Technical colleges and university departments keep asking us for something their students can wear and program, so I'd like us to make a powered elbow exoskeleton brace as a teaching kit. It's for lessons in position and force control: it guides the arm and carries no payload. They buy class sets by public tender, and the papers want electrical parts that can be replaced from a catalogue and repairs done with hand tools. Plan on 300 kits a year, right arm first, used indoors.

It has to fit upper arms up to 350 mm round and forearms up to 250 mm near the wrist, and move from within 5° of straight to at least 90° bent, in about half a second. We need 0.6 N m peak at the elbow, from 6 V and no more than 6 W. Students must be able to read the elbow angle, and the force between arm and brace in steps of half a newton or finer. Keep the worn part to 290 g, under 400 mm long with the arm straight, and no more than 70 mm out from the skin. The wearer sits about a metre from the electronics. Those run from a lab computer's USB port and a 230 V socket.

Safety matters to these buyers. The wearer must be able to overpower the drive with 10 N at the wrist, and to cut its power with the free hand whatever the program is doing. Somebody will lean on the straight arm, so it should take 98 N at the wrist against that end of travel. We're a small kit maker with a laser cutter, bench mill and lathe, sewing machine, soldering bench, and resin and filament printers. Outside shops do moulding, casting, sheet metal, extrusion, machining and powder printing for us, and we have the usual catalogue suppliers.

## Design

## Two load cases, far apart

The motor's case is small: 0.61 N m at a wrist cuff 156 mm from the elbow is 3.9 N. The wearer's case sizes the structure: 98 N there is 98 × 0.156 = 15.3 N m against the straight-arm stop. The forearm's centre also lies 54 mm inward of the hub's outer face, so the same push tilts the hub with 98 × 0.054 = 5.3 N m.

## Choices at the elbow and along the arm

| Choice | Taken | Alternative | Why it loses |
|---|---|---|---|
| Drive | Standard hobby servo on the elbow axis | Gearmotor with encoder | The 70 mm limit leaves 48 mm for a motor on the axis; a gearmotor with encoder is commonly over 60 |
| Servo's side | Outside the forearm link | Between link and arm | The link's middle would lie 53 mm off the skin instead of 11, which nearly doubles its twist |
| Force sensing | Bar load cell as part of the forearm link | Pressure pads in the cuff | Pads also read strap tension, and each reads one direction only |
| Straight-arm stop | Two opposed pairs of faces | One pair | One pair at 16 mm carries 15.3 / 0.016 = 960 N, and the servo's shaft takes the reaction |
| Frame | Filament-printed PETG | Injection moulding | Five tools for 300 kits a year, and a left-arm kit needs two more |

Two cuffs hold the upper arm, 94 mm apart. At 98 N the top one carries 98 × 215.4 / 94 = 225 N and the lower one 323 N. A wider pitch would lower both, but needs a longer beam, and mass is already over the target.

## The servo: enough to guide, too weak to win

The servo gives 0.65 N m stalled at 6 V and 1 A, which is the 6 W allowed. The leads lose about 0.33 V at the stall, which leaves 0.65 × 5.67 / 6 = 0.61 N m; a servo of 0.6 N m would be left with 0.57. Ours holds about 0.2 N m without overheating. The forearm assembly, about 0.11 kg at roughly 0.1 m, takes 0.11 N m of that when level. Unloaded it turns 305° a second; at 0.2 N m that falls to about 210, so 90° takes 0.4 s.

Its own ball bearings carry the forearm, so there is no outer bearing. Its potentiometer has a feedback wire, which gives the angle. There is no brake: the program releases the servo one second after each command.

The case sits in a 20.2 mm pocket between walls 4 mm thick. Two M4 bolts draw the walls onto it. The rear ear takes two tapping screws, and pads and bolts shut the case in end to end so that it can't rock on that ear. A 28 mm round horn lies in the link's hub on four screws at 10 mm radius: 0.61 / (4 × 0.010) = 15 N each.

## Taking a leaning student past the servo

With the arm straight, a hook on the front of the hub meets a tooth on the motor adapter, and a lug behind meets the adapter's back cheek. The lines of force are about 30 mm apart, so each pair carries 15.3 / 0.030 = 510 N.

Both pairs lean 20°, close to atan(54 / 156) = 19°. The lean adds a couple of 510 × tan 20° × 31 mm = 5.8 N m, which answers the tilt. The hook bears on about 26 mm² with 510 / cos 20° = 543 N, or 21 MPa.

At 135° the lug's far end meets the back of the tooth. A stalled servo puts only 0.61 / 0.016 = 38 N on it. The servo can turn 180°, so its internal stops lie (180 − 135) / 2 = 22° beyond ours, less up to 7° for the nearest spline tooth.

## Reading half a newton

The cell is a 10 kg bar, 80 × 12.7 × 12.7 mm, rated at the same 98 N. Forks grip 25 mm at each end and leave the middle 30 mm free. The window faces outward, so the bar bends with the elbow's motion.

At 1 mV/V on a 2.5 V reference, 98 N gives 2.5 mV. A 47 ohm resistor sets the amplifier's gain at 1280, which makes 33 mV per newton. One step of the controller's converter is 4.9 mV, or 0.15 N. The signal is centred at 2.5 V, so it saturates below 76 N; it doesn't read a full lean on the stop.

## Cuffs that keep skin off the moving link

The forearm link's inner face turns close to the arm. The adapter steps down 14.6 mm to the beam, which keeps the skin at the upper cuffs 4.4 mm inside that face; the wrist cuff's crown keeps it 4.3 mm off at the wrist. The straps are 20 mm self-engaging tape, sewn round one bar of each cuff and folded back round the other. They still hook over 30 mm on girths of 400 and 280 mm.

## What is printed, and which way up

We allow PETG 35 MPa along its layers and 17 across them, so each bar and shell is laid with its layers along it.

| Piece | Material | Process | What it asks of the shape |
|---|---|---|---|
| Upper beam | PETG | Printed on its inner face | Layers run along it |
| Motor adapter | PETG | Printed on its outer face | A ramp that needs no support; pilots drilled to size |
| Upper cuffs (2) | PETG | Printed on edge | Layers follow the arc |
| Forearm link | PETG | Printed on its inner face | Recess and stops face up; pilots drilled to size |
| Wrist cuff | PETG | Printed on its far edge, fork up | Layers follow the arc; the fork is loaded across them |
| Straps (3) | Hook-and-loop fabric | Cut and sewn | Slots 22 mm long |
| Servo, horn, load cell, screws, electronics | As supplied | Bought | Standard sizes |

## Leads, desk and the free hand

An Arduino Uno R3, breadboard and amplifier lie on the desk and run from USB. A stalled servo draws 1 A, twice the controller's 0.5 A fuse, so it has its own regulated 6 V, 2 A plug-in supply. An in-line rocker switch breaks that supply's plus, whatever the program does. It has 1.2 m of lead to the boards and 1.5 m to the supply's plug, so it can lie by the free hand a metre away; 0.1 m would leave it 0.9 m short. Cores of 0.75 mm² keep the loss in both leads to 2 × 2.7 × 0.0175 / 0.75 = 0.13 V at 1 A; the 0.34 mm² of the servo's cable would lose 0.28 V. A keyed plug keeps the servo's polarity right.

Two cables run 1.2 m from a tie on the lower strap, behind the arm. The cell's wires have slack for the whole travel, and end in a screw terminal strip behind the arm; soldered ends would put a new cell beyond hand tools.

## Building it and changing a servo

1. Sew the straps to the loose cuffs.
2. Push the adapter's tongue into the beam's fork. Set both cuffs over the beam, and bolt them with lock nuts; the lower cuff's two bolts also hold the tongue.
3. Insert the servo from the arm's side, then fit ear screws and clamp bolts.
4. Build the forearm: horn, cell, wrist cuff.
5. Hang it on the spline at mid-travel, because the undercut hook can't pass the tooth near straight. Fit the centre screw through the hub.
6. Check with paper strips that both stop pairs pinch together, and file the face that meets first.

A servo comes out by the reverse of steps 5 and 3, with hex keys, a screwdriver and a 7 mm spanner. The same tools change a load cell, at its screws and its terminal strip. Spare straps come sewn on their cuffs, so the buyer has nothing to sew.

## Check against the brief

| Target | Verdict |
|---|---|
| Girths of 350 and 250 mm | Straps met, they reach 400 and 280; the shells are curved for about 308 and 232, so how they sit on the largest arms is to be tested |
| Within 5° of straight, to 90° | Straight end met, program limit 2°; the bent end is about 100°, where the forearm meets the lower cuff, to be tested on wearers |
| 90° in half a second | To be tested; 0.4 s worked out |
| 0.6 N m, 6 V, 6 W | 6 V and 6 W met, at 1 A; 0.61 N m peak is left after the loss in the leads, only 2% over on an estimate, so it is to be measured before release, and the servo's cable needs thicker cores if it falls short; lasting torque is 0.2 N m |
| Elbow angle readable | Met: the servo's feedback wire |
| Force steps of 0.5 N | 0.15 N per step; noise to be tested |
| 290 g worn | Missed: estimated at 341 g, to be weighed; strengthening for 98 N adds more, so we ask the buyer what mass a class will accept |
| 400 mm long, 70 mm out | Length met: 340 mm. It stands 60 mm out with the skin against the cuffs, but a 350 mm arm that stays round would lie at least 11 mm off the upper shells' crowns, which makes 71 or more; they need a wider curve, still to be worked out |
| A metre from the electronics, on USB and 230 V | Met: 1.2 m |
| 300 kits a year | To be tested: printing time isn't worked out |
| Overpowered with 10 N | To be tested: 3.9 N plus gear friction |
| Power cut by the free hand | Met: the switch has 1.2 m of lead from the boards, and lies by the free hand |
| 98 N on the straight-arm stop | Missed |
| Catalogue parts, hand tools | Load cell and straps met: a new load cell's wires go into screw terminals, and spare straps come sewn on their cuffs. Not shown for the servo and stop switch: the feedback wire needs a crimped plug, and the switch's lead joins the servo's cable without a terminal, so both need screw terminals or spares with their ends fitted |

The 98 N target fails in several places. The stops' corners are estimated at up to 38 MPa, and the first reaches 17 MPa at about 44 N. The servo's shaft is still left with an estimated 155 N of side load. The adapter's tongue is estimated at 41 MPa at its root. The beam's forked end works out at 36 MPa if solid, and with infill is estimated to reach its limit at about 85 N. The cuffs are estimated to spring open at 50 to 60 N. That give cushions a dropped arm, but it is no substitute for strength. The forearm link and adapter must be machined from aluminium, and the hub needs a bearing of its own to spare the servo's shaft. Cut to their printed shapes, the two would weigh about 130 g more, so lighter shapes for milling, threads in place of the tapping screws' pilots and the bearing's seat are still to be worked out. The beam's fork must be solid and thicker and the cuffs' shells thicker too, by how much is still to be worked out. First samples need a proof load, and no kit goes out until the stronger parts have held 98 N. The model that follows has none of this strengthening yet.

design.py (build123d, millimetres) builds the pieces and their assembly, and ends with product, the parts list, where each made piece names the folder of its shop programs. Its other words: bodies: what moves as one, the first standing still; joins: how the copies of a body hold; joints: a tree, each at 0 in the pose drawn; flexible: thin and springy; stops: copies that meet at the end of a range; cables: drawn only; order: each copy with the way it comes from, and how far; show: about six seconds of the product at work; stands: false if it is held, hung or bolted down; mounted: what a wall, door or bench holds; beside: lies by the product; in_place: wound, tied or threaded where it sits; yearly: how many are made in a year; spec: the ratings, loads, sizes and flows of such a product; drives: what moves each axis; tools: tool points with their payload. Part 1 of 2:

FILE: design.py
"""A printed elbow exoskeleton for teaching, with one servo and one bar load cell.

In both links x runs along the limb toward the hand, y toward the front of the arm and z outward, away from the arm.
Their common origin lies on the elbow axis, in the outer face of the forearm link.
"""
import math

from build123d import *


AXIS_HEIGHT = 170  # elbow above the desk
UPPER_SLOPE = 48.5  # the upper arm falls toward the elbow
BEND = 61
MOST_BEND = 135  # from the stop at the straight arm to the other stop
WORN_BEND = 100  # where a forearm reaches the lower cuff; the program is set to its wearer, and keeps 2 degrees off the stops
TORQUE, SPEED = 0.65, 305  # N m stalled and degrees a second unloaded, both at 6 V
LASTING_TORQUE = 0.2  # what the servo holds without overheating

# Fits of the printed pieces
PLAY = 0.2  # push fit, across the joint
RELIEF = 0.4  # keeps a face clear where screws or another face do the locating
LEAD_IN = 0.5
EDGE = 0.4  # chamfer on the long edges that face the arm
CLEAR = {4: 4.5, 5: 5.5}  # clearance holes for M4 and M5
BOLT_D = 4  # the cross bolts

# Servo: standard size, 25-tooth spline; its motor, four spur stages, ball bearings, potentiometer and driver come inside the case
SERVO_L, SERVO_W = 40, 20
SERVO_NOSE = 9.5  # shaft to the nearer end of the case
SERVO_UP, SERVO_DOWN = 10, 26.5  # case on the shaft's side of the ears' seat, and on the other
SERVO_MID, SERVO_TAIL = SERVO_NOSE - SERVO_L / 2, SERVO_NOSE - SERVO_L
SERVO_SEAMS = (-0.6, -20.5)  # between lid, middle and base
EAR_SPAN, EAR_T = 54, 2.5
EAR_HOLE, EAR_PITCH, EAR_ACROSS = 4.4, 48, 10
COLLAR_D, COLLAR_H = 13, 1.5
SPLINE_D, SPLINE_ROOT, SPLINE_H, SPLINE_TEETH = 5.9, 5.4, 3.5, 25
JOURNAL_L = 6  # length of the output in its bearings
GROMMET_L, GROMMET_W, GROMMET_H = 3, 7, 3.6
LEAD_DOWN = 23  # the lead leaves this far from the ears' seat

# Round horn, in the recess of the hub; it goes on with servo and elbow both at mid-travel, so the servo's own ends lie 20 degrees beyond the stops
HORN_D, HORN_T = 28, 2.5
HORN_BOSS_D, HORN_H, HORN_FLOOR = 9, 7, 4
HORN_WELL_D, HORN_WELL = 6.2, 2.5  # takes the centre screw's head
HORN_SCREWS_R, HORN_SCREWS, HORN_HOLE = 10, 4, 2.4
HORN_PILOT = 1.7  # for tapping screws 2.2

# Load cell: bar type, 10 kg
CELL_L, CELL_W = 80, 12.7
CELL_AT = 61  # elbow axis to its near end
CELL_HOLES = (5, 20)  # from each end; M5 toward the elbow, M4 toward the wrist
WINDOW_D, WINDOW_PITCH = 10, 7
GAUGE_L, GAUGE_W, GAUGE_T = 5, 4, 0.1
POTTING_PATCH, POTTING_T = (-19, -4), 1.8  # on the outer face, from the cell's middle
POTTING_PADS, POTTING_PAD_T = (-14, 7), 0.7  # over the gauges

# Forearm link
FORK_WALL = 5
LINK_W, LINK_T = CELL_W + 2 * FORK_WALL, CELL_W
FORK_L = 25  # both forks take the 12.7 bar of a standard load cell
HUB_D, RECESS_D, HUB_BLEND = 36, 28.5, 6
RECESS = 3  # its depth
HUB_HOLE = 8  # lets the horn's centre screw through

# Motor adapter
SEAT_Z = -RECESS + HORN_FLOOR + SPLINE_H + COLLAR_H + SERVO_UP  # the walls' underside; the servo's rear ear seats on the bridge between them
WALL_T, WALL_H = 4, 21
POCKET_W = SERVO_W + PLAY  # for a standard servo; two bolts draw the walls onto its case
POCKET_END = SERVO_TAIL - 0.7  # takes a case of 39 to 41
PAD_W, PAD_SPAN = 3, (1.5, 17.5)  # two pads on the pocket's end bear on the case; they are filed down for a longer one
ADAPTER_W = POCKET_W + 2 * WALL_T
WALL_TIP = 17  # beyond the elbow axis
CLAMP_X, CLAMP_HEIGHTS = SERVO_NOSE + (BOLT_D + PLAY) / 2, (6, 16)  # the bolts lie along the case's other end, so that it can't rock on its ear
STEP_X, CREASE_X, SHOULDER_X = -42, -50, -58.5  # where the block steps down, the ramp begins and the shoulders end
STEP = 14.6  # underside of the walls to the beam, in whole layers; all three cuffs then hold the skin over 4 off the turning link
EAR_PILOT, EAR_PILOT_DEPTH = 2.8, 12.5  # for tapping screws 3.5

# Straight-arm stop: two opposed pairs of faces meet together, so that the printed pieces carry torque and tilt past the servo's shaft
# A hook on the hub's rim meets the tooth of the adapter's front cheek, and a lug opposite it meets the end of the back cheek
STOP_PUSH = 98  # N at the wrist, all that the load cell is rated for
STOP_LEAN = 20  # both pairs lie square to the line from hub to wrist, so the hook is undercut and holds the hub level
RIB_H, LUG_H = 5.6, 12.4  # the hook and the lug's heel pass under the servo's case and the cheeks, the lug under its front ear
SOLE_Z = RIB_H + RELIEF  # the cheeks' underside
HOOK_X, HOOK_TURN = -4, 12  # its face at the rim, turned so that it takes the push itself too
HOOK_BEVEL = 1.6  # takes its top edge back, so that hook and tooth bear on each other midway between their roots
LOBE_R, LOBE_OFF, LOBE_AT = 12, 13, 115  # it stands on a lobe of the hub: radius, distance from the axis and angle from the bar
CHEEK_R = 21  # how far the front cheek swells round the tooth
LUG_X, LUG_HEEL = -8, 140  # its face at the cheek's underside, and the angle from the bar at which its heel runs out of the hook
TOOTH_INSIDE, TOOTH_TIP = 12.6, 2  # up to this height it keeps clear of the horn's screws
# The other stop lies beyond a wearer's reach: the lug's far end meets the back of the tooth, with 38 N when the servo stalls there
TOOTH_BACK = 52  # its angle from the straight forearm
HOOK_FACE = Plane(Pos(HOOK_X, HUB_D / 2) * Rot(Z=-HOOK_TURN) * Rot(Y=90 + STOP_LEAN))
BEVEL_FACE = Plane(HOOK_FACE.location * Pos((HOOK_BEVEL - RIB_H) / math.cos(math.radians(STOP_LEAN)), 0) * Rot(Y=-45))
LUG_FACE = Plane(Pos(LUG_X, 0, SOLE_Z) * Rot(Y=90 + STOP_LEAN))

# Upper arm beam
BEAM_L, BEAM_T = 125, 12
BEAM_END = -44  # its forked end, from the elbow axis
BEAM_Z = SEAT_Z - STEP - BEAM_T
TONGUE_W, TONGUE_GAP = CELL_W, 0.6  # the adapter's tongue, and the gap at its end
GUSSET_T = STEP_X - BEAM_END - RELIEF  # a web in front of the beam's end ties the tongue's root to the block's whole width

# Cuffs
CUFF_W, CUFF_WALL, CUFF_CORNER = 30, 5, 2
UPPER_R, UPPER_ARC = 49, 160
WRIST_R, WRIST_ARC = 37, 175
BOLT_PITCH = 20
TAB_T, TAB_DROP = 4.5, 0.5  # the tabs end just under the beam's outer face
NUT_TRAP, HEAD_SEAT, HEAD_SEAT_D = 2, 1, 7.5  # a hexagon in the back tab holds each nut, and each head is let into the front tab
SADDLE = 1.5  # flat seat between the tabs, above the shell
TABS_W = LINK_W + PLAY + 2 * TAB_T
SEAT_R = UPPER_R + CUFF_WALL + SADDLE
CUFF_PITCH = 94
CUFFS_ALONG = (-CUFF_W / 2 - CUFF_PITCH, -CUFF_W / 2)  # their middles, from the beam's forked end
WRIST_CROWN = 12  # the wrist shell's crown, under the outer face of its fork
RAMP_DROP, RAMP_BLEND = 13, 6
WRIST_X, WRIST_TOP = CELL_AT + CELL_L + RELIEF + CUFF_W / 2, WRIST_R + CUFF_WALL + WRIST_CROWN

# Straps, and the bars at the ends of the shells that they pass round
STRAP_W, STRAP_T, STRAP_GAP = 20, 2, 0.05
SLOT_L, SLOT_W = STRAP_W + 2, 3
BAR_R, BAR_REACH = CUFF_WALL / 2 + 0.1, 4.5  # round edge of the bar, and from its centre to the shell's end
SEWN_LAP = 30  # where the fixed end lies back on the strap
TAIL_RISE, TAIL_OFF = 3.6, 12  # the hooked end is as long as the way back to the other bar, and rises over the sewn end on an arc this far off centre

# Screws
BOLT_L, CELL_SCREW_L, EAR_SCREW_L, HORN_SCREW_L, CENTRE_SCREW_L = 35, 10, 13, 9.5, 8
NUT_AF, NUT_H, LOCK_NUT_H = 7, 3.2, 5

# Two four-core cables lengthen the leads of servo and cell to the desk; a tie holds them to the lower strap, behind the arm
CORD_D = 4.5  # 4 x 0.34 mm2
TIE_W, TIE_T, TIE_HEAD = 2.5, 1, (3.6, 5, 4.7)
TIE_AT = 5.5  # along the strap's sewn loop, from its bar
COIL_AT, COIL_R, COIL_TURNS, COIL_GAP = (-78, 85), 59, 3, 0.3  # their spare length lies on the desk
TERMINAL_PITCH, TERMINAL_L, TERMINAL_H = 8, 16, 11  # screw terminal strip between the cell's wires and their cable
TERMINAL_FAN = 12  # from the strip to the cable's sheath

# Electronics on the desk, with pins at the standard 2.54 pitch
PITCH, PIN = 2.54, 0.64
GRIP = 0.02
CLIP = PIN - GRIP
UNO_L, UNO_W, UNO_T = 68.6, 53.3, 1.6  # Arduino Uno R3 outline
UNO_AT = (-95, -65)
UNO_STRIPS = {"power": (11, 1), "analog": (20, 1), "high": (7.4, 20), "low": (18, 20)}  # each socket strip's first way, in pitches
STRIP_H = 8.5
UNO_RESET = (6, 49)
UNO_HEADERS = ((18.3, 46.2, 0), (64.9, 28, 90))  # the two six-pin programming headers: middle and turn
UNO_LAMPS = ((27.5, 41.5), (27.5, 36.5), (27.5, 34.2), (59.5, 36.5))
USB_Y, USB_OUT, USB_L, USB_W, USB_H = 38.1, 6.3, 16.2, 12, 11  # USB type B socket
USB_B, USB_B_DEPTH, USB_GRIP = (8, 7.3), 9, 26
BREAD_L, BREAD_W, BREAD_T, BREAD_COLUMNS = 82.5, 54.5, 8.5, 30  # half-size breadboard
BREAD_AT = (30, -38)
BREAD_FIELD = {"a": -5.5, "b": -4.5, "c": -3.5, "d": -2.5, "e": -1.5, "f": 1.5, "g": 2.5, "h": 3.5, "i": 4.5, "j": 5.5}
BREAD_RAILS = {"-": -9.5, "+": -8.5, "back-": 8.5, "back+": 9.5}
BREAD_ROWS = BREAD_FIELD | BREAD_RAILS
PIN_L = 6
AMPLIFIER_COLUMN = 14  # of its pin 1
PLUG_H, PLUG_T, PLUG_KEY = 14, 2.4, 0.8
SHROUD_L, SHROUD_WALL, SHROUD_BACK = 10, 1, 8  # the socket round the servo's plug
HOST_PLUG_AT = (-100, -85)  # goes into the computer

# The servo's supply, on the desk
SWITCH_L, SWITCH_W, SWITCH_H, SWITCH_END = 74, 30, 21, 14
SWITCH_ENTRY_D, SWITCH_ENTRY = 7.4, 9
ROCKER_L, ROCKER_W, ROCKER_TILT, ROCKER_Z = 18, 12, 8, 17.4
BARREL_D, BARREL_BORE, BARREL_L = 5.5, 2.1, 9.5  # DC plug 5.5 x 2.1 with plus inside
BARREL_GRIP_D, BARREL_GRIP_L = 10, 22  # of plug and socket
SUPPLY_L, SUPPLY_W, SUPPLY_H, SUPPLY_RELIEF = 72, 44, 31, 10
MAINS_PIN, MAINS_PITCH, MAINS_PIN_L, MAINS_NOSE = 4, 18.6, 19, 17  # Europlug
SWITCH_AT, BARREL_AT, SUPPLY_AT = (198, -68), (48, 32), (2, 116)
LEAD_D = 5.5  # of the stop switch's two leads, 2 x 0.75 mm2
LEAD_COIL_AT, LEAD_COIL_R, LEAD_COIL_TURNS, LEAD_COIL_STEP = (124, -52), 39, 4, 6.2  # their spare length, which lets the switch lie by the free hand

ON_FLOOR = (Align.CENTER, Align.CENTER, Align.MIN)
HANGING = (Align.CENTER, Align.CENTER, Align.MAX)


def polar(radius, angle):
    """A point of a cuff's section, at an angle from its crown."""
    return Vector(radius * math.sin(math.radians(angle)), radius * math.cos(math.radians(angle)))


def inside_end(radius, arc, length):
    """The angle of a point on that radius, a length short of a shell's end."""
    return arc / 2 - math.degrees(length / radius)


def shell_section(radius, arc):
    with BuildSketch() as section:
        Circle(radius + CUFF_WALL)
        Circle(radius, mode=Mode.SUBTRACT)
        Polygon((0, 0), *[polar(2 * radius, a) for a in (arc / 2, 0, -arc / 2)], align=None, mode=Mode.INTERSECT)
        fillet(section.vertices(), CUFF_CORNER)
    return section.sketch


def strap_slots(radius, arc):
    middle = radius + CUFF_WALL / 2
    angle = inside_end(middle, arc, BAR_REACH)
    with BuildSketch() as slots:
        with Locations(Location(polar(middle, angle), 180 - angle)):
            Rectangle(BAR_R + SLOT_W, 2 * CUFF_WALL, align=(Align.MIN, Align.CENTER))
            Circle(BAR_R, mode=Mode.SUBTRACT)
        mirror(about=Plane.YZ)
    return slots.sketch


def fork_slot(width, length):
    """The gap of a fork whose mouth lies at x = 0 and opens toward +x, with a lead-in."""
    half = width / 2
    side = [(0, half + LEAD_IN), (-LEAD_IN, half), (-length, half)]
    with BuildSketch() as slot:
        Polygon(*side, *[(x, -y) for x, y in side[::-1]], align=None)
    return slot.sketch


def cross_holes(places, d):
    """Holes across a link, at (x, z)."""
    with BuildPart() as holes:
        with Locations(*[(x, 0, z) for x, z in places]):
            Cylinder(d / 2, TABS_W + 1, rotation=(90, 0, 0))
    return holes.part


def bolt_pair(x, z):
    return [(x - BOLT_PITCH / 2, z), (x + BOLT_PITCH / 2, z)]


def make_upper_beam():
    with BuildPart() as beam:
        Box(BEAM_L, LINK_W, BEAM_T, align=(Align.MAX, Align.CENTER, Align.MIN))
        chamfer(beam.edges().group_by(Axis.Z)[0], EDGE)
        extrude(fork_slot(TONGUE_W + PLAY, CUFF_W + TONGUE_GAP), BEAM_T, dir=(0, 0, 1), mode=Mode.SUBTRACT)
        for x in CUFFS_ALONG:
            add(cross_holes(bolt_pair(x, BEAM_T / 2), CLEAR[4]), mode=Mode.SUBTRACT)
    return beam.part


def front_cheek():
    """Deepens the front wall, and swells from the block to the tooth; its inner edge leads the servo in."""
    inside, outside, top = POCKET_W / 2, ADAPTER_W / 2, SEAT_Z + LEAD_IN
    with BuildPart() as hook_way:
        with Locations((0, 0, SOLE_Z)):
            Box(-2 * STEP_X, 2 * HUB_D, SEAT_Z, align=HANGING)
        split(bisect_by=HOOK_FACE, keep=Keep.BOTTOM)
    with BuildPart() as cheek:
        with BuildSketch(Plane.YZ):
            Polygon((inside, top), (inside, SOLE_Z + 2 * LEAD_IN), (TOOTH_INSIDE, TOOTH_TIP), (TOOTH_INSIDE, RELIEF),
                    (CHEEK_R, RELIEF), (CHEEK_R, top + outside - CHEEK_R), (outside, top), align=None)
        extrude(amount=-STEP_X, both=True)
        with BuildSketch():
            with BuildLine():
                crown = CenterArc((0, 0), CHEEK_R - PLAY, TOOTH_BACK, 90 - TOOTH_BACK)
                Polyline(crown @ 1, (STEP_X, outside), (STEP_X, 0), (0, 0), crown @ 0)
            make_face()
        extrude(amount=top, mode=Mode.INTERSECT)
        add(hook_way.part, mode=Mode.SUBTRACT)
    return cheek.part


def back_cheek():
    """A gusset under the back wall, whose end flares out to the hub's rim."""
    inside, outside, top, rim = POCKET_W / 2, ADAPTER_W / 2, SEAT_Z + LEAD_IN, HUB_D / 2
    with BuildPart() as cheek:
        with BuildSketch(Plane.YZ):
            Polygon((-inside, top), (-inside - LEAD_IN, SOLE_Z), (-rim, SOLE_Z), (-rim, LUG_H), (-outside, top), align=None)
        extrude(amount=-STEP_X, both=True)
        with BuildSketch(Plane.XZ):
            Polygon((STEP_X, top), (STEP_X, SEAT_Z), (-rim, SOLE_Z), (0, SOLE_Z), (0, top), align=None)
        extrude(amount=rim, mode=Mode.INTERSECT)
        with BuildSketch():
            Circle(rim)
            Rectangle(-STEP_X, ADAPTER_W, align=(Align.MAX, Align.CENTER))
        extrude(amount=top, mode=Mode.INTERSECT)
        split(bisect_by=LUG_FACE, keep=Keep.BOTTOM)
    return cheek.part


def make_motor_adapter():
    """Origin on the elbow axis, in the seat of the servo's ears."""
    foot, sole = BEAM_END - CUFF_W, -STEP - BEAM_T + RELIEF
    shoulder = WALL_H - (WALL_H + STEP) * (CREASE_X - SHOULDER_X) / (CREASE_X - foot)
    with BuildPart() as adapter:
        with BuildSketch(Plane.XZ):
            Polygon((WALL_TIP, 0), (WALL_TIP, WALL_H), (CREASE_X, WALL_H), (SHOULDER_X, shoulder), (SHOULDER_X, -STEP), (STEP_X, -STEP), (STEP_X, 0), align=None)
        extrude(amount=ADAPTER_W / 2, both=True)
        with BuildSketch(Plane.XZ):  # ramp and tongue
            Polygon((SHOULDER_X, shoulder), (foot, -STEP), (foot, sole), (STEP_X, sole), (STEP_X, -STEP), (SHOULDER_X, -STEP), align=None)
        extrude(amount=TONGUE_W / 2, both=True)
        chamfer(adapter.edges().group_by(Axis.Z)[0], LEAD_IN)
        with BuildSketch(Plane.YZ.offset(STEP_X)):  # the gusset
            tip = sole + 2 * LEAD_IN
            Polygon((ADAPTER_W / 2, -STEP), (-ADAPTER_W / 2, -STEP), (-TONGUE_W / 2, tip), (TONGUE_W / 2, tip), align=None)
        extrude(amount=-GUSSET_T)
        with BuildSketch():  # the servo's pocket
            with Locations((WALL_TIP, 0)):
                Rectangle(WALL_TIP - POCKET_END, POCKET_W, align=(Align.MAX, Align.CENTER))
        extrude(amount=WALL_H, mode=Mode.SUBTRACT)
        mouth = adapter.edges().filter_by_position(Axis.Z, 0, 0).filter_by(lambda e: abs(e.center().Y) < POCKET_W / 2 + PLAY and e.center().X > STEP_X + 1)
        chamfer(mouth, LEAD_IN)
        with BuildSketch(*[Plane.XZ.offset(y) for _, y, _ in ear_screw_places()]):  # the pads
            low, high = PAD_SPAN
            Polygon((POCKET_END, low - 2 * LEAD_IN), (SERVO_TAIL, low), (SERVO_TAIL, high), (POCKET_END, high + 2 * LEAD_IN), align=None)
        extrude(amount=PAD_W / 2, both=True)
        with Locations((0, 0, -SEAT_Z)):
            add([front_cheek(), back_cheek()])
        add(cross_holes([(CLAMP_X, z) for z in CLAMP_HEIGHTS] + bolt_pair(BEAM_END + CUFFS_ALONG[1], -STEP - BEAM_T / 2), CLEAR[4]), mode=Mode.SUBTRACT)
        with Locations(*ear_screw_places()):
            Cylinder(EAR_PILOT / 2, EAR_PILOT_DEPTH, align=ON_FLOOR, mode=Mode.SUBTRACT)
    return adapter.part


def ear_screw_places():
    return [(SERVO_MID - EAR_PITCH / 2, side * EAR_ACROSS / 2, 0) for side in (-1, 1)]


def make_upper_cuff():
    """Origin on the arm's axis, in the middle of the cuff's width."""
    top, gap, bolts = SEAT_R + BEAM_T - TAB_DROP, LINK_W + PLAY, bolt_pair(0, SEAT_R + BEAM_T / 2)
    with BuildPart() as cuff:
        with BuildSketch(Plane.YZ) as section:
            add(shell_section(UPPER_R, UPPER_ARC))
            with Locations((0, UPPER_R + 1)):
                Rectangle(TABS_W, top - UPPER_R - 1, align=(Align.CENTER, Align.MIN))
            with Locations((0, SEAT_R)):
                Rectangle(gap, BEAM_T, align=(Align.CENTER, Align.MIN), mode=Mode.SUBTRACT)
            chamfer(section.vertices().group_by(Axis.Y)[-1].filter_by(lambda v: abs(v.X) < gap / 2 + PLAY), LEAD_IN)
        extrude(amount=CUFF_W / 2, both=True)
        chamfer(cuff.edges().filter_by(GeomType.CIRCLE).filter_by(lambda e: abs(e.radius - UPPER_R) < PLAY), EDGE)
        extrude(Plane.YZ * strap_slots(UPPER_R, UPPER_ARC), SLOT_L / 2, both=True, mode=Mode.SUBTRACT)
        add(cross_holes(bolts, CLEAR[4]), mode=Mode.SUBTRACT)
        with BuildSketch(Plane.XZ.offset(TABS_W / 2)):  # nut traps
            with Locations(*bolts):
                RegularPolygon((NUT_AF + PLAY) / 2, 6, major_radius=False, rotation=30)
        extrude(amount=-NUT_TRAP, mode=Mode.SUBTRACT)
        with BuildSketch(Plane.XZ.offset(-TABS_W / 2)):  # seats of the heads
            with Locations(*bolts):
                Circle(HEAD_SEAT_D / 2)
        extrude(amount=HEAD_SEAT, mode=Mode.SUBTRACT)
    return cuff.part


def horn_screw_places():
    return [(place.position.X, place.position.Y) for place in PolarLocations(HORN_SCREWS_R, HORN_SCREWS).local_locations]


def rib_arc(start, end, outside, top):
    """A rib on the hub's rim between two angles from the bar, before the recess is cut; it leads the horn in."""
    inside = RECESS_D / 2 - EDGE
    with BuildPart() as arc:
        with BuildSketch(Plane.XZ):
            Polygon((inside, top - 2 * EDGE), (inside + 2 * EDGE, top), (outside, top), (outside, -RECESS), (inside, -RECESS), align=None)
        revolve(axis=Axis.Z)
        with BuildSketch():
            Polygon((0, 0), *[polar(HUB_D, 90 - angle) for angle in (start, (start + end) / 2, end)], align=None)
        extrude(amount=HUB_D, both=True, mode=Mode.INTERSECT)
    return arc.part


def hub_lobe(top):
    """Widens the hub under the hook and in front of it, over the link's whole thickness."""
    with BuildPart() as lobe:
        with Locations(Rot(Z=LOBE_AT) * Pos(LOBE_OFF, 0, -LINK_T)):
            Cylinder(LOBE_R, LINK_T + top, align=ON_FLOOR, rotation=(0, 0, 180))
        chamfer(lobe.edges().group_by(Axis.Z)[0], EDGE)
    return lobe.part


def stop_hook():
    with BuildPart() as hook:
        add(rib_arc(TOOTH_BACK, 180, HUB_D, RIB_H))
        add(hub_lobe(LUG_H), mode=Mode.INTERSECT)
        split(bisect_by=HOOK_FACE, keep=Keep.BOTTOM)
        split(bisect_by=BEVEL_FACE, keep=Keep.BOTTOM)
    return hook.part


def stop_lug():
    """Stands on a heel, which runs along the rim into the hook and spreads the load of both."""
    end = 360 + TOOTH_BACK - MOST_BEND
    with BuildPart() as lug:
        add(rib_arc(LUG_HEEL, end, HUB_D / 2, LUG_H))
        split(bisect_by=LUG_FACE, keep=Keep.TOP)
        add(rib_arc(LUG_HEEL, end, HUB_D / 2, RIB_H))
    return lug.part


def make_forearm_link():
    """Origin on the elbow axis, in the outer face."""
    with BuildPart() as link:
        with BuildSketch() as outline:
            Circle(HUB_D / 2)
            Rectangle(CELL_AT + FORK_L, LINK_W, align=(Align.MIN, Align.CENTER))
            fillet(outline.vertices().filter_by_position(Axis.X, 0, HUB_D / 2), HUB_BLEND)
        extrude(amount=-LINK_T)
        chamfer(link.edges().group_by(Axis.Z)[0], EDGE)
        extrude(Pos(CELL_AT + FORK_L, 0) * fork_slot(CELL_W + PLAY, FORK_L + RELIEF), LINK_T, dir=(0, 0, -1), mode=Mode.SUBTRACT)
        add(hub_lobe(0))
        Cone(RECESS_D / 2 - LEAD_IN, RECESS_D / 2 + LEAD_IN, 2 * LEAD_IN, align=HANGING, mode=Mode.SUBTRACT)  # the recess's lead-in
        add([stop_hook(), stop_lug()])
        with Locations((0, 0, LUG_H)):
            Hole(RECESS_D / 2, LUG_H + RECESS)
        Hole(HUB_HOLE / 2)
        with Locations(*horn_screw_places()):
            Hole(HORN_PILOT / 2)
        add(cross_holes([(CELL_AT + x, -LINK_T / 2) for x in CELL_HOLES], CLEAR[5]), mode=Mode.SUBTRACT)
    return link.part


def make_wrist_cuff():
    """Origin on the arm's axis, in the middle of the cuff's width."""
    near, reach, underside = -CUFF_W / 2, FORK_L + RELIEF, WRIST_TOP - LINK_T
    with BuildPart() as cuff:
        with BuildSketch(Plane.YZ) as section:
            add(shell_section(WRIST_R, WRIST_ARC))
            with Locations((0, WRIST_R + 1)):
                Rectangle(LINK_W, WRIST_TOP - WRIST_R - 1, align=(Align.CENTER, Align.MIN))
            fillet(section.vertices().filter_by_position(Axis.Y, WRIST_R, WRIST_R + CUFF_WALL), RAMP_BLEND)
        extrude(amount=CUFF_W / 2, both=True)
        chamfer(cuff.edges().filter_by(GeomType.CIRCLE).filter_by(lambda e: abs(e.radius - WRIST_R) < PLAY), EDGE)
        with BuildSketch(Plane.XZ):  # the ramp from the fork down to the shell
            Polygon((near, WRIST_TOP), (-near, WRIST_TOP - RAMP_DROP), (-near, WRIST_TOP), align=None)
        extrude(amount=LINK_W, both=True, mode=Mode.SUBTRACT)
        with BuildSketch(Plane.XY.offset(WRIST_TOP)):  # the fork
            with Locations((near - reach, 0)):
                Rectangle(reach, LINK_W, align=(Align.MIN, Align.CENTER))
                add(fork_slot(CELL_W + PLAY, reach), rotation=180, mode=Mode.SUBTRACT)
        extrude(amount=LINK_T, dir=(0, 0, -1))
        chamfer(cuff.edges().filter_by_position(Axis.Z, underside - PLAY, underside + PLAY).filter_by(lambda e: e.center().X < near - 1), EDGE)
        extrude(Plane.YZ * strap_slots(WRIST_R, WRIST_ARC), SLOT_L / 2, both=True, mode=Mode.SUBTRACT)
        add(cross_holes([(near - RELIEF - x, WRIST_TOP - LINK_T / 2) for x in CELL_HOLES], CLEAR[4]), mode=Mode.SUBTRACT)
    return cuff.part


def tangent(first, second):
    """The heading of the straight from one arc (centre, radius) to the next."""
    (a, ra), (b, rb) = first, second
    return math.atan2((b - a).Y, (b - a).X) - math.asin((rb - ra) / (b - a).length)


def strap_run(radius, arc):
    """The middle line of a strap, as arcs (centre, radius, heading in, heading out) with straights between; a positive radius turns left.

    From its sewn end it runs over one bar, in through the slot, round the inner side of the arm, out through the other slot and back onto itself.
    Drawn on an upper arm of 300 girth and a forearm of 225, it still hooks over 30 mm on girths of 400 and 280.
    """
    off = STRAP_GAP + STRAP_T / 2
    middle, corner = radius + CUFF_WALL / 2, radius + CUFF_WALL - CUFF_CORNER
    loop = middle - BAR_R - off - STRAP_GAP
    tail = loop + STRAP_T + STRAP_GAP
    bar_at, corner_at = inside_end(middle, arc, BAR_REACH), inside_end(corner, arc, CUFF_CORNER)
    wheels = [(Vector(), tail), (polar(corner, corner_at), CUFF_CORNER + off), (polar(middle, bar_at), BAR_R + off), (Vector(), -loop),
              (polar(middle, -bar_at), BAR_R + off), (polar(corner, -corner_at), CUFF_CORNER + off), (Vector(), tail)]
    sewn = tangent(*wheels[:2])
    wheels.append((on_arc(Vector(), TAIL_OFF, sewn - SEWN_LAP / 2 / tail), tail + TAIL_RISE - TAIL_OFF))
    headings = [sewn - SEWN_LAP / tail, *map(tangent, wheels, wheels[1:]), sewn]
    return [(centre, r, start, start + math.copysign((end - start) * math.copysign(1, r) % math.tau, r))
            for (centre, r), start, end in zip(wheels, headings, headings[1:])]


def on_arc(centre, radius, heading):
    return centre + Vector(math.sin(heading), -math.cos(heading)) * radius


def strap(radius, arc):
    run = strap_run(radius, arc)
    edge = [(c, r - side * STRAP_T / 2, *(a, b)[::side]) for side in (1, -1) for c, r, a, b in run[::side]]
    with BuildPart() as band:
        with BuildSketch(Plane.YZ):
            with BuildLine():
                for (c, r, a, b), (c2, r2, a2, _) in zip(edge, edge[1:] + edge[:1]):
                    ThreePointArc(*[on_arc(c, r, h) for h in (a, (a + b) / 2, b)])
                    Line(on_arc(c, r, b), on_arc(c2, r2, a2))
            make_face()
        extrude(amount=STRAP_W / 2, both=True)
    return band.part


def make_upper_strap():
    return strap(UPPER_R, UPPER_ARC)


def make_wrist_strap():
    return strap(WRIST_R, WRIST_ARC)


def tie_on_strap():
    """In the outer layer of the sewn loop: z runs along it away from the bar, and y away from the arm."""
    centre, radius, heading, _ = strap_run(UPPER_R, UPPER_ARC)[1]
    along = Vector(math.cos(heading), math.sin(heading))
    at = on_arc(centre, radius, heading) - along * TIE_AT
    return Plane((0, at.X, at.Y), x_dir=(-1, 0, 0), z_dir=(0, -along.X, -along.Y)).location


def make_cable_tie():
    """Drawn tight round one layer of the strap and the two cables on it."""
    side = [(STRAP_W / 2, -STRAP_T / 2), (STRAP_W / 2, STRAP_T / 2), (0.65 * CORD_D, STRAP_T / 2 + CORD_D)]
    with BuildSketch() as bundle:
        Polygon(*side, *[(-x, y) for x, y in side[::-1]], align=None)
    with BuildPart() as tie:
        with BuildSketch():
            offset(bundle.sketch, TIE_T)
            add(bundle.sketch, mode=Mode.SUBTRACT)
        extrude(amount=TIE_W / 2, both=True)
        with Locations((-STRAP_W / 2, STRAP_T / 2)):
            Box(*TIE_HEAD, align=(Align.MAX, Align.CENTER, Align.CENTER))
    return tie.part


def spline_section(play=0):
    with BuildSketch() as teeth:
        Polygon(*[polar((SPLINE_D, SPLINE_ROOT)[k % 2] / 2 + play, -180 * k / SPLINE_TEETH) for k in range(2 * SPLINE_TEETH)], align=None)
    return teeth.sketch


def make_servo_case():
    """Origin on the shaft, in the ears' seat; the shaft points to +z."""
    with BuildPart() as case:
        with BuildSketch(Plane.XY.offset(-SERVO_DOWN)):
            with Locations((SERVO_MID, 0)):
                RectangleRounded(SERVO_L, SERVO_W, 1.2)
        extrude(amount=SERVO_DOWN + SERVO_UP)
        chamfer(case.edges().group_by(Axis.Z)[0] + case.edges().group_by(Axis.Z)[-1], 0.7)
        for z in SERVO_SEAMS:
            with BuildSketch(Plane.XY.offset(z)):
                with Locations((SERVO_MID, 0)):
                    Rectangle(SERVO_L + 1, SERVO_W + 1)
                    RectangleRounded(SERVO_L - 0.5, SERVO_W - 0.5, 1, mode=Mode.SUBTRACT)
            extrude(amount=0.25, mode=Mode.SUBTRACT)
        with BuildSketch():  # ears, with open holes
            with Locations((SERVO_MID, 0)):
                RectangleRounded(EAR_SPAN, SERVO_W - 1, 1.5)
                with GridLocations(EAR_PITCH, EAR_ACROSS, 2, 2):
                    Circle(EAR_HOLE / 2, mode=Mode.SUBTRACT)
                with GridLocations(EAR_SPAN, EAR_ACROSS, 2, 2):
                    Rectangle(4, 2.4, mode=Mode.SUBTRACT)
        extrude(amount=EAR_T)
        with BuildSketch(Plane.XZ):  # rib over both ears
            with Locations((SERVO_MID, EAR_T)):
                Trapezoid(EAR_SPAN - 1, 2.5, 21, align=(Align.CENTER, Align.MIN))
        extrude(amount=0.75, both=True)
        with BuildSketch(Plane.XY.offset(SERVO_UP)):  # collar, and the cover of the third gear
            Circle(COLLAR_D / 2)
            with Locations((-8, 0)):
                Circle(5)
        extrude(amount=COLLAR_H)
        with Locations((0, 0, SERVO_UP + COLLAR_H)):
            Hole(SPLINE_D / 2 + 0.08, JOURNAL_L)
        with Locations((SERVO_MID, 0, -SERVO_DOWN)):  # the four case screws, sunk into the base
            with GridLocations(SERVO_L - 5.6, SERVO_W - 5.6, 2, 2):
                Cylinder(2, 1.6, align=ON_FLOOR, mode=Mode.SUBTRACT)
                with Locations((0, 0, 1.6)):
                    Cylinder(1.6, 1.2, align=HANGING)
                for turn in (0, 90):
                    Box(2, 0.5, 2, rotation=(0, 0, turn), mode=Mode.SUBTRACT)
        with BuildSketch(Plane.YZ.offset(SERVO_NOSE)):  # the lead's grommet
            with Locations((0, -LEAD_DOWN)):
                RectangleRounded(GROMMET_W, GROMMET_H, 1)
        extrude(amount=GROMMET_L)
    return case.part


def make_servo_output():
    """Origin in the top of the case's collar."""
    with BuildPart() as output:
        Cylinder(SPLINE_D / 2 + 0.05, JOURNAL_L, align=HANGING)
        extrude(spline_section(), SPLINE_H)
        with Locations((0, 0, SPLINE_H)):
            Hole(1.5, SPLINE_H + JOURNAL_L - 1)
    return output.part


def make_servo_horn():
    """Origin in the face that lies in the hub."""
    with BuildPart() as horn:
        Cylinder(HORN_D / 2, HORN_T, align=ON_FLOOR)
        Cylinder(HORN_BOSS_D / 2, HORN_H, align=ON_FLOOR)
        extrude(Plane.XY.offset(HORN_FLOOR) * spline_section(0.02), HORN_H, mode=Mode.SUBTRACT)
        Hole(1.6)
        Cylinder(HORN_WELL_D / 2, HORN_WELL, align=ON_FLOOR, mode=Mode.SUBTRACT)
        with Locations(*horn_screw_places()):
            Hole(HORN_HOLE / 2)
        for radius in (7.5, 11.5):  # spare holes
            with PolarLocations(radius, HORN_SCREWS, 45):
                Hole(0.7)
    return horn.part


def cell_taps():
    return [(end * (CELL_L / 2 - x), d, pitch) for end, d, pitch in ((-1, 5, 0.8), (1, 4, 0.7)) for x in CELL_HOLES]


def make_load_cell():
    with BuildPart() as cell:
        Box(CELL_L, CELL_W, CELL_W)
        with GridLocations(WINDOW_PITCH, 0, 2, 1):
            Hole(WINDOW_D / 2)
        for x, d, _ in cell_taps():
            add(cross_holes([(x, 0)], d), mode=Mode.SUBTRACT)
    return cell.part


def gauge_places():
    return [Location((end * WINDOW_PITCH / 2, side * CELL_W / 2, 0), (-90 * side, 0, 0)) for end in (-1, 1) for side in (-1, 1)]


def make_strain_gauge():
    with BuildPart() as gauge:
        Box(GAUGE_L, GAUGE_W, GAUGE_T, align=ON_FLOOR)
    return gauge.part


def make_cell_potting():
    with BuildPart() as potting:
        with Locations((sum(POTTING_PADS) / 2, 0, 0)):
            Box(POTTING_PADS[1] - POTTING_PADS[0], CELL_W + 2 * POTTING_PAD_T, CELL_W)
        chamfer(potting.edges().filter_by(Axis.Z), POTTING_PAD_T - 0.1)
        Box(CELL_L, CELL_W, CELL_W, mode=Mode.SUBTRACT)
        with BuildSketch(Plane.XY.offset(CELL_W / 2)):  # over the solder tabs
            with Locations((POTTING_PATCH[0], 0)):
                Rectangle(POTTING_PATCH[1] - POTTING_PATCH[0], CELL_W + 2 * POTTING_PAD_T, align=(Align.MIN, Align.CENTER))
        extrude(amount=POTTING_T)
        fillet(potting.edges().group_by(Axis.Z)[-1], 1)
        with Locations((-WINDOW_PITCH / 2, 0, 0)):
            Hole(WINDOW_D / 2 + 0.1)
        with Locations(*gauge_places()):
            add(make_strain_gauge(), mode=Mode.SUBTRACT)
    return potting.part


def screw(d, length, head_d, head_h, crown, key=None):
    """A screw with a hexagon socket for that key, or else a pointed tapping screw with a slot."""
    with BuildPart() as part:
        Cylinder(head_d / 2, head_h, align=ON_FLOOR)
        fillet(part.edges().group_by(Axis.Z)[-1], crown)
        Cylinder(d / 2, length, align=HANGING)
        if key:
            chamfer(part.edges().group_by(Axis.Z)[0], 0.12 * d)
        else:
            chamfer(part.edges().group_by(Axis.Z)[0], 0.4 * d, 0.8 * d, reference=part.faces().sort_by(Axis.Z)[0])
        with BuildSketch(Plane.XY.offset(head_h)):
            if key:
                RegularPolygon(key / 2, 6, major_radius=False)
            else:
                Rectangle(head_d + 1, 0.28 * d)
        extrude(amount=-0.5 * head_h, mode=Mode.SUBTRACT)
    return part.part


def make_cross_bolt():
    return screw(BOLT_D, BOLT_L, 7, 4, 0.4, key=3)


def make_link_screw():
    return screw(5, CELL_SCREW_L, 8.5, 5, 0.5, key=4)


def make_wrist_screw():
    return screw(4, CELL_SCREW_L, 7, 4, 0.4, key=3)


def make_ear_screw():
    return screw(3.5, EAR_SCREW_L, 6.6, 2.9, 1.2)


def make_horn_screw():
    return screw(2.2, HORN_SCREW_L, 4.2, 1.8, 0.7)


def make_centre_screw():
    return screw(3, CENTRE_SCREW_L, 5.7, 1.65, 1.2, key=2)


def make_lock_nut():
    with BuildPart() as nut:
        Cylinder(0.59 * NUT_AF, NUT_H, align=ON_FLOOR)
        chamfer(nut.edges().filter_by(GeomType.CIRCLE), 0.55)
        with BuildSketch():
            RegularPolygon(NUT_AF / 2, 6, major_radius=False)
        extrude(amount=NUT_H, mode=Mode.INTERSECT)
        with Locations((0, 0, NUT_H)):  # the collar round its nylon ring
            Cone(3.3, 2.8, LOCK_NUT_H - NUT_H, align=ON_FLOOR)
        Hole(BOLT_D / 2)
    return nut.part


def make_controller_board():
    """Origin at the corner beside the power jack."""
    with BuildPart() as board:
        with BuildSketch():
            Polygon((0, 0), (66, 0), (66, 2.5), (UNO_L, 5.1), (UNO_L, 37.8), (66, 40.4), (66, 51.8), (64.5, UNO_W), (0, UNO_W), align=None)
            with Locations((14, 2.5), (15.3, 50.7), (66.1, 7.6), (66.1, 35.5)):
                Circle(1.6, mode=Mode.SUBTRACT)
        extrude(amount=UNO_T)
        with BuildSketch(Plane.XY.offset(UNO_T)):  # crystal, reset button, USB bridge and regulator
            with Locations((19, 26)):
                SlotOverall(11, 4.5)
            with Locations(UNO_RESET, (20, 34.5), (7, 18)):
                Rectangle(6, 6)
        extrude(amount=2.5)
        with Locations((*UNO_RESET, UNO_T)):  # the button's cap
            Cylinder(1.6, 3.5, align=ON_FLOOR)
        with Locations((18, 9, UNO_T), (25, 9, UNO_T)):  # capacitors
            Cylinder(3.15, 5.5, align=ON_FLOOR)
        with Locations(*[(x, y, UNO_T) for x, y in UNO_LAMPS]):
            Box(2, 1.25, 0.8, align=ON_FLOOR)
        with Locations(*[Pos(x, y, UNO_T) * Rot(Z=turn) for x, y, turn in UNO_HEADERS]):
            Box(3 * PITCH, 2 * PITCH, PITCH, align=ON_FLOOR)
            with GridLocations(PITCH, PITCH, 3, 2):
                Box(PIN, PIN, STRIP_H, align=ON_FLOOR)
    return board.part


def make_controller_chip():
    with BuildPart() as chip:  # ATmega328P in its socket
        Box(35.5, 10, 3.5, align=ON_FLOOR)
        Box(34.7, 7.2, 7.2, align=ON_FLOOR)
        with GridLocations(PITCH, 3 * PITCH, 14, 2):
            Box(1.3, 0.6, 5.6, align=ON_FLOOR)
    return chip.part


def make_power_jack():
    with BuildPart() as jack:
        Box(3.5, 9, 11, align=(Align.MIN, Align.CENTER, Align.MIN))
        with BuildSketch(Plane.YZ):
            Rectangle(8, 6.5, align=(Align.CENTER, Align.MIN))
            with Locations((0, 6.5)):
                Circle(4)
        extrude(amount=14)
        with BuildSketch(Plane.YZ):
            with Locations((0, 6.5)):
                Circle(3.15)
                Circle(1, mode=Mode.SUBTRACT)
        extrude(amount=9, mode=Mode.SUBTRACT)
    return jack.part


def usb_b_section(less=0):
    with BuildSketch() as section:
        Rectangle(*[size - less for size in USB_B])
        chamfer(section.vertices().group_by(Axis.Y)[-1], 1.3)
    return section.sketch


def make_usb_socket():
    """Origin in the middle of its mouth."""
    with BuildPart() as socket:
        Box(USB_L, USB_W, USB_H, align=(Align.MIN, Align.CENTER, Align.CENTER))
        extrude(Plane.YZ * usb_b_section(GRIP), USB_B_DEPTH, mode=Mode.SUBTRACT)
    return socket.part


def usb_grip(width, height):
    with BuildPart() as grip:
        with BuildSketch(Plane.YZ):
            RectangleRounded(width, height, 2)
        extrude(amount=8 - USB_GRIP)
        with BuildSketch(Plane.YZ):  # strain relief
            Circle(3.2)
        extrude(amount=-USB_GRIP)
    return grip.part


def make_usb_b_plug():
    with BuildPart() as plug:
        add(usb_grip(USB_W, USB_H))
        extrude(Plane.YZ * usb_b_section(), USB_B_DEPTH)
    return plug.part


def make_usb_a_plug():
    with BuildPart() as plug:
        add(usb_grip(16, 8))
        Box(12, 12, 4.5, align=(Align.MIN, Align.CENTER, Align.CENTER))
        with Locations((7.5, 0, 1)):
            Box(9, 11.4, 1.9, mode=Mode.SUBTRACT)
    return plug.part


def ways(count):
    return [(k * PITCH, 0) for k in range(count)]


def housing(count, height):
    """The body of a plug or socket strip; origin under its first way."""
    with BuildPart() as body:
        with Locations(((count - 1) * PITCH / 2, 0)):
            Box(count * PITCH, PLUG_T, height, align=ON_FLOOR)
    return body.part


def socket_strip(count, height=STRIP_H):
    with BuildPart() as strip:
        add(housing(count, height))
        with Locations(*[(x, y, height) for x, y in ways(count)]):
            Box(CLIP, CLIP, PIN_L + 0.5, align=HANGING, mode=Mode.SUBTRACT)
    return strip.part


def make_socket_strip_6():
    return socket_strip(6)


def make_socket_strip_8():
    return socket_strip(8)


def make_socket_strip_10():
    return socket_strip(10)


def pin_plug(count, blank=None):
    with BuildPart() as plug:
        add(housing(count, PLUG_H))
        with Locations(*[way for k, way in enumerate(ways(count)) if k != blank]):
            Box(PIN, PIN, PIN_L, align=HANGING)
    return plug.part


def make_feedback_plug():
    return pin_plug(1)


def make_feedback_socket():
    return socket_strip(1, PLUG_H)


def make_cell_plug():
    return pin_plug(5, blank=2)


def make_cell_terminal():
    """Four ways with two screws each; origin in the face toward the cell."""
    with BuildPart() as terminal:
        with Locations((0, 0, -TERMINAL_L / 2)):
            Box(4 * TERMINAL_PITCH, TERMINAL_H, TERMINAL_L)
        with BuildSketch(Plane.XZ.offset(-TERMINAL_H / 2)):  # wells of the screws
            with Locations((0, -TERMINAL_L / 2)):
                with GridLocations(TERMINAL_PITCH, TERMINAL_L / 2, 4, 2):
                    Circle(1.7)
        extrude(amount=3, mode=Mode.SUBTRACT)
    return terminal.part


def servo_plug_section(play=0):
    """Two cut corners are its key."""
    with BuildSketch() as section:
        with Locations((PITCH, 0)):
            Rectangle(3 * PITCH + play, PLUG_T + play)
        chamfer(section.vertices().group_by(Axis.Y)[0], PLUG_KEY)
    return section.sketch


def make_servo_plug():
    with BuildPart() as plug:
        extrude(servo_plug_section(), PLUG_H)
        with Locations(*ways(3)):
            Box(CLIP, CLIP, PIN_L + 0.5, align=ON_FLOOR, mode=Mode.SUBTRACT)
    return plug.part


def make_servo_socket():
    """Its shroud takes the servo's plug one way only; origin at the foot of the first pin."""
    with BuildPart() as socket:
        with Locations((PITCH, 0, -SHROUD_BACK)):
            Box(3 * PITCH + 2 * SHROUD_WALL, PLUG_T + 2 * SHROUD_WALL, SHROUD_BACK + SHROUD_L, align=ON_FLOOR)
        extrude(servo_plug_section(PLAY), SHROUD_L, mode=Mode.SUBTRACT)
        with Locations(*ways(3)):
            Box(PIN, PIN, PIN_L, align=ON_FLOOR)
    return socket.part


def barrel_section(less=0):
    with BuildSketch() as section:
        Circle((BARREL_D - less) / 2)
        Circle(BARREL_BORE / 2, mode=Mode.SUBTRACT)
    return section.sketch


def barrel_grip():
    with BuildPart() as grip:
        Cylinder(BARREL_GRIP_D / 2, BARREL_GRIP_L, align=HANGING)
        fillet(grip.edges().group_by(Axis.Z)[0], 2)
    return grip.part


def make_supply_plug():
    with BuildPart() as plug:
        add(barrel_grip())
        extrude(barrel_section(), BARREL_L)
    return plug.part


def make_supply_socket():
    with BuildPart() as socket:
        add(barrel_grip())
        extrude(barrel_section(GRIP), -BARREL_L - 0.5, mode=Mode.SUBTRACT)
    return socket.part


def make_power_supply():
    """Origin in the face that meets the wall socket; the lead leaves toward +y."""
    with BuildPart() as supply:
        Box(SUPPLY_W, SUPPLY_L, SUPPLY_H, align=HANGING)
        fillet(supply.edges().filter_by(Axis.Z), 6)
        fillet(supply.edges().group_by(Axis.Z)[0], 3)
        with BuildSketch() as nose:
            Polygon((17.6, 0), (12.6, 6.8), (-12.6, 6.8), (-17.6, 0), (-12.6, -6.8), (12.6, -6.8), align=None)
            fillet(nose.vertices(), 2)
        extrude(amount=MAINS_NOSE)
        with Locations((0, 0, MAINS_NOSE)):
            with GridLocations(MAINS_PITCH, 0, 2, 1):
                Cylinder(MAINS_PIN / 2, MAINS_PIN_L, align=ON_FLOOR)
        with Locations(Location((0, SUPPLY_L / 2, -SUPPLY_H / 2), (-90, 0, 0))):
            Cone(3.8, 2.8, SUPPLY_RELIEF, align=ON_FLOOR)
    return supply.part


def make_stop_switch():
    """The cord runs along x."""
    with BuildPart() as shell:
        with BuildSketch(Plane.XY):
            Rectangle(SWITCH_L, SWITCH_W)
            chamfer(vertices(), (SWITCH_W - SWITCH_END) / 2)
        extrude(amount=SWITCH_H)
        fillet(shell.edges(), 2.5)
        with BuildSketch(Plane.YZ.offset(-SWITCH_L / 2), Plane.YZ.offset(SWITCH_L / 2)):
            with Locations((0, SWITCH_H / 2)):
                Circle(SWITCH_ENTRY_D / 2)
        extrude(amount=SWITCH_ENTRY, both=True, mode=Mode.SUBTRACT)
        with Locations((0, 0, SWITCH_H)):
            Box(ROCKER_L + 0.5, ROCKER_W + 0.4, SWITCH_H / 2, align=HANGING, mode=Mode.SUBTRACT)
        with Locations((0, 0, ROCKER_Z)):
            Cylinder(1.05, ROCKER_W + 2.4, rotation=(90, 0, 0), mode=Mode.SUBTRACT)
    return shell.part


def make_stop_rocker():
    """Origin on its pivot."""
    r = ROCKER_L / 2
    with BuildPart() as rocker:
        with BuildSketch(Plane.XZ):
            Circle(r)
            Polygon((-r, -1.5), (r, -1.5), (r, 0.58 * r), (0, 0.46 * r), (-r, 0.58 * r), align=None, mode=Mode.INTERSECT)
        extrude(amount=ROCKER_W / 2, both=True)
        Cylinder(1, ROCKER_W + 2, rotation=(90, 0, 0))
    return rocker.part


def tie_point(column, row):
    return Vector((column - (BREAD_COLUMNS + 1) / 2) * PITCH, BREAD_ROWS[row] * PITCH)


def make_breadboard():
    columns = range(1, BREAD_COLUMNS + 1)
    field = [tie_point(column, row) for column in columns for row in BREAD_FIELD]
    rails = [tie_point(column, row) for column in columns if column % 6 != 1 for row in BREAD_RAILS]
    with BuildPart() as board:
        Box(BREAD_L, BREAD_W, BREAD_T, align=ON_FLOOR)
        with Locations((0, 0, BREAD_T)):
            Box(BREAD_L, 3, 4, mode=Mode.SUBTRACT)
            with Locations(*field, *rails):
                Box(CLIP, CLIP, PIN_L + 0.5, align=HANGING, mode=Mode.SUBTRACT)
    return board.part


def make_amplifier():
    """DIP-16; origin on the breadboard, in the middle of the pins."""
    with BuildPart() as chip:
        with Locations((0, 0, 0.5)):
            Box(19.3, 6.4, 3.3, align=ON_FLOOR)
        with Locations((-19.3 / 2, 0, 3.8)):  # marks pin 1
            Hole(0.9, 0.6)
        with GridLocations(PITCH, 3 * PITCH, 8, 2):
            Box(1.3, 1.4, 2.3, align=ON_FLOOR)
            Box(PIN, PIN, 3.3, align=HANGING)
    return chip.part


def make_gain_resistor():
    """Stands over the amplifier's end, from row d to row g."""
    reach, height = BREAD_ROWS["g"] * PITCH, 6.5
    with BuildPart() as resistor:
        with Locations((0, 0, height)):
            Cylinder(1.2, 6.3, rotation=(90, 0, 0))
            Box(PIN, 2 * reach + PIN, PIN)
            with GridLocations(0, 2 * reach, 1, 2):
                Box(PIN, PIN, height + PIN_L, align=HANGING)
    return resistor.part


# Where the links and the boards lie
ELBOW = Pos(0, 0, AXIS_HEIGHT) * Plane.XZ.location
UPPER = ELBOW * Rot(Z=-UPPER_SLOPE)
FOREARM = ELBOW * Rot(Z=BEND - UPPER_SLOPE)
SERVO = UPPER * Pos(Z=SEAT_Z) * Rot(X=180)
CELL = FOREARM * Pos(CELL_AT + CELL_L / 2, 0, -CELL_W / 2)
HORN = FOREARM * Pos(Z=-RECESS)
WRIST = FOREARM * Pos(WRIST_X, 0, -WRIST_TOP)
CUFFS = [UPPER * Pos(BEAM_END + x, 0, BEAM_Z - SEAT_R) for x in CUFFS_ALONG]
UNO = Pos(*UNO_AT, UNO_T)
USB = UNO * Pos(-USB_OUT, USB_Y, USB_H / 2)
HOST_PLUG = Pos(*HOST_PLUG_AT, 4)

SWITCH = Pos(*SWITCH_AT) * Rot(Z=-90)
BARREL = Pos(*BARREL_AT, BARREL_GRIP_D / 2) * Rot(Y=90)
SUPPLY = Pos(*SUPPLY_AT, SUPPLY_W / 2) * Rot(Y=90) * Rot(Z=180) * Pos(Z=SUPPLY_H)
SEWN_BEHIND = Rot(Z=180)  # a strap's sewn end lies at the back of the arm, so its hooked end is pulled at the front
TIE = CUFFS[1] * SEWN_BEHIND * tie_on_strap()
BREAD = Pos(*BREAD_AT, BREAD_T)
FRONT, BACK = Rot(X=-90), Rot(X=90)  # a screw's head faces the front or the back of the arm

# Cross bolts as (x, z, y under the head, y under the nut): four through the cuffs' tabs, two through the adapter's walls
# Their nuts lock themselves, so they are drawn up lightly: 300 N on the tabs (13 MPa under a head) and 100 N on the walls (12 MPa of bending)
CROSS_BOLTS = [*[(x, z, TABS_W / 2 - HEAD_SEAT, NUT_TRAP - TABS_W / 2) for along in CUFFS_ALONG for x, z in bolt_pair(BEAM_END + along, BEAM_Z + BEAM_T / 2)],
               *[(CLAMP_X, SEAT_Z + z, ADAPTER_W / 2, -ADAPTER_W / 2) for z in CLAMP_HEIGHTS]]


def cell_screw_places(size):
    return [CELL * Pos(x, side * LINK_W / 2, 0) * way for side, way in ((1, FRONT), (-1, BACK)) for x, d, _ in cell_taps() if d == size]


def strip_place(name):
    x, y = UNO_STRIPS[name]
    return UNO * Pos(x * PITCH, y * PITCH)


def point(place, x=0, y=0, z=0):
    return (place * Pos(x, y, z)).position


def way(place, x, y, z):
    return list(point(place, x, y, z) - place.position)


def uno_pin(name, number):
    return point(strip_place(name), number * PITCH, 0, STRIP_H)


def bread_pin(column, row):
    return point(BREAD, *tie_point(column, row))


def amplifier_pin(number, row):
    """A tie point in the column of one of the amplifier's pins."""
    return bread_pin(AMPLIFIER_COLUMN + (number - 1 if number <= 8 else 16 - number), row)


# The servo's two plugs hang side by side in the loop under the elbow; their z points back along the lead
SERVO_PLUG = Plane((-42, -6, AXIS_HEIGHT - 72), x_dir=(3, 4, 0), z_dir=(4, -3, 0)).location
FEEDBACK_PLUG = SERVO_PLUG * Pos(X=-2 * PITCH)
CELL_PLUG = Pos(amplifier_pin(3, "a"))
# The cell's terminal strip hangs above them; its z points toward the cell's wires
CELL_TERMINAL = Plane((-56, 10, AXIS_HEIGHT - 46), x_dir=(1, 3, 0), z_dir=(3, -1, -3)).location

if __name__ == "__main__":
    upper_cuff, upper_strap, cross_bolt, lock_nut = make_upper_cuff(), make_upper_strap(), make_cross_bolt(), make_lock_nut()
    link_screw, wrist_screw, ear_screw, horn_screw = make_link_screw(), make_wrist_screw(), make_ear_screw(), make_horn_screw()
    gauge, strip_8 = make_strain_gauge(), make_socket_strip_8()
    assembly = Compound(children=[
        UPPER * Pos(BEAM_END, 0, BEAM_Z) * make_upper_beam(),  # Upper beam-1
        UPPER * Pos(Z=SEAT_Z) * make_motor_adapter(),  # Motor adapter-1
        *[place * upper_cuff for place in CUFFS],  # Upper cuff
        *[place * SEWN_BEHIND * upper_strap for place in CUFFS],  # Upper strap
        *[UPPER * Pos(x, head, z) * FRONT * cross_bolt for x, z, head, _ in CROSS_BOLTS],  # Cross bolt
        *[UPPER * Pos(x, nut, z) * BACK * Rot(Z=30) * lock_nut for x, z, _, nut in CROSS_BOLTS],  # Lock nut
        SERVO * make_servo_case(),  # Servo case-1
        *[SERVO * Pos(x, y, EAR_T) * ear_screw for x, y, _ in ear_screw_places()],  # Ear screw
        HORN * Pos(Z=HORN_FLOOR + SPLINE_H) * Rot(Y=180) * make_servo_output(),  # Servo output-1
        HORN * make_servo_horn(),  # Servo horn-1
        *[HORN * Pos(x, y, HORN_T) * horn_screw for x, y in horn_screw_places()],  # Horn screw
        HORN * Pos(Z=HORN_WELL) * Rot(X=180) * make_centre_screw(),  # Centre screw-1
        FOREARM * make_forearm_link(),  # Forearm link-1
        CELL * make_load_cell(),  # Load cell-1
        *[CELL * place * gauge for place in gauge_places()],  # Strain gauge
        CELL * make_cell_potting(),  # Cell potting-1
        *[place * link_screw for place in cell_screw_places(5)],  # Link screw
        *[place * wrist_screw for place in cell_screw_places(4)],  # Wrist screw
        WRIST * make_wrist_cuff(),  # Wrist cuff-1
        WRIST * SEWN_BEHIND * make_wrist_strap(),  # Wrist strap-1
        TIE * make_cable_tie(),  # Cable tie-1
        Pos(*UNO_AT) * make_controller_board(),  # Controller board-1
        UNO * Pos(46.4, 16.4) * make_controller_chip(),  # Controller chip-1
        UNO * Pos(-1.8, 7.6) * make_power_jack(),  # Power jack-1
        USB * make_usb_socket(),  # USB socket-1
        strip_place("analog") * make_socket_strip_6(),  # Socket strip 6-1
        *[strip_place(name) * strip_8 for name in ("power", "low")],  # Socket strip 8
        strip_place("high") * make_socket_strip_10(),  # Socket strip 10-1
        Pos(*BREAD_AT) * make_breadboard(),  # Breadboard-1
        Pos((amplifier_pin(1, "e") + amplifier_pin(9, "f")) / 2) * make_amplifier(),  # Amplifier-1
        Pos((amplifier_pin(8, "d") + amplifier_pin(9, "g")) / 2) * make_gain_resistor(),  # Gain resistor-1
        SERVO_PLUG * make_servo_plug(),  # Servo plug-1
        SERVO_PLUG * make_servo_socket(),  # Servo socket-1
        FEEDBACK_PLUG * make_feedback_plug(),  # Feedback plug-1
        FEEDBACK_PLUG * Pos(Z=-PLUG_H) * make_feedback_socket(),  # Feedback socket-1
        CELL_PLUG * make_cell_plug(),  # Cell plug-1
        CELL_TERMINAL * make_cell_terminal(),  # Cell terminal-1
        SWITCH * make_stop_switch(),  # Stop switch-1
        SWITCH * Pos(Z=ROCKER_Z) * Rot(Y=-ROCKER_TILT) * make_stop_rocker(),  # Stop rocker-1
        BARREL * Rot(X=180) * make_supply_socket(),  # Supply socket-1
        BARREL * make_supply_plug(),  # Supply plug-1
        SUPPLY * make_power_supply(),  # Power supply-1
        USB * make_usb_b_plug(),  # USB B plug-1
        HOST_PLUG * make_usb_a_plug(),  # USB A plug-1
    ])


def cable(d, colour, start, leaves, between, end, arrives=(0, 0, -1), moving=0):
    """A smooth run from start to end; its first points, as many as moving says, go with the forearm."""
    points = [Vector(p) for p in (start, *between, end)]
    ways_on = [Vector(leaves), *[((b - a).normalized() + (c - b).normalized()).normalized() for a, b, c in zip(points, points[1:], points[2:])], Vector(arrives)]
    return {"d": d, "finish": f"{colour} plastic", "through": [["forearm" if k < moving else "upper arm", list(p), list(w)] for k, (p, w) in enumerate(zip(points, ways_on))]}


def jumper(colour, start, end, rise):
    top = (start + end) / 2
    return cable(1, colour, start, (0, 0, 1), [(top.X, top.Y, max(start.Z, end.Z) + rise)], end)


def hanging(*points):
    """Points whose height counts from the elbow axis."""
    return [(x, y, AXIS_HEIGHT + z) for x, y, z in points]


# The ends of the two extension cables, as places whose z points out of the sheath
SERVO_CORD_TOP = Plane((-64, 12, AXIS_HEIGHT - 62), z_dir=(3, -3, -4)).location
SERVO_CORD_END = Plane((8, 8, CORD_D / 2), z_dir=(1, 0, 0)).location
CELL_CORD_TOP = CELL_TERMINAL * Pos(Z=-TERMINAL_L - TERMINAL_FAN)
CELL_CORD_END = Plane((4, -80, CORD_D / 2), z_dir=(1, 0, 0)).location


def core(end, number):
    """Where one of the four cores leaves the sheath."""
    return point(end * Rot(Z=90 * number), CORD_D / 5)
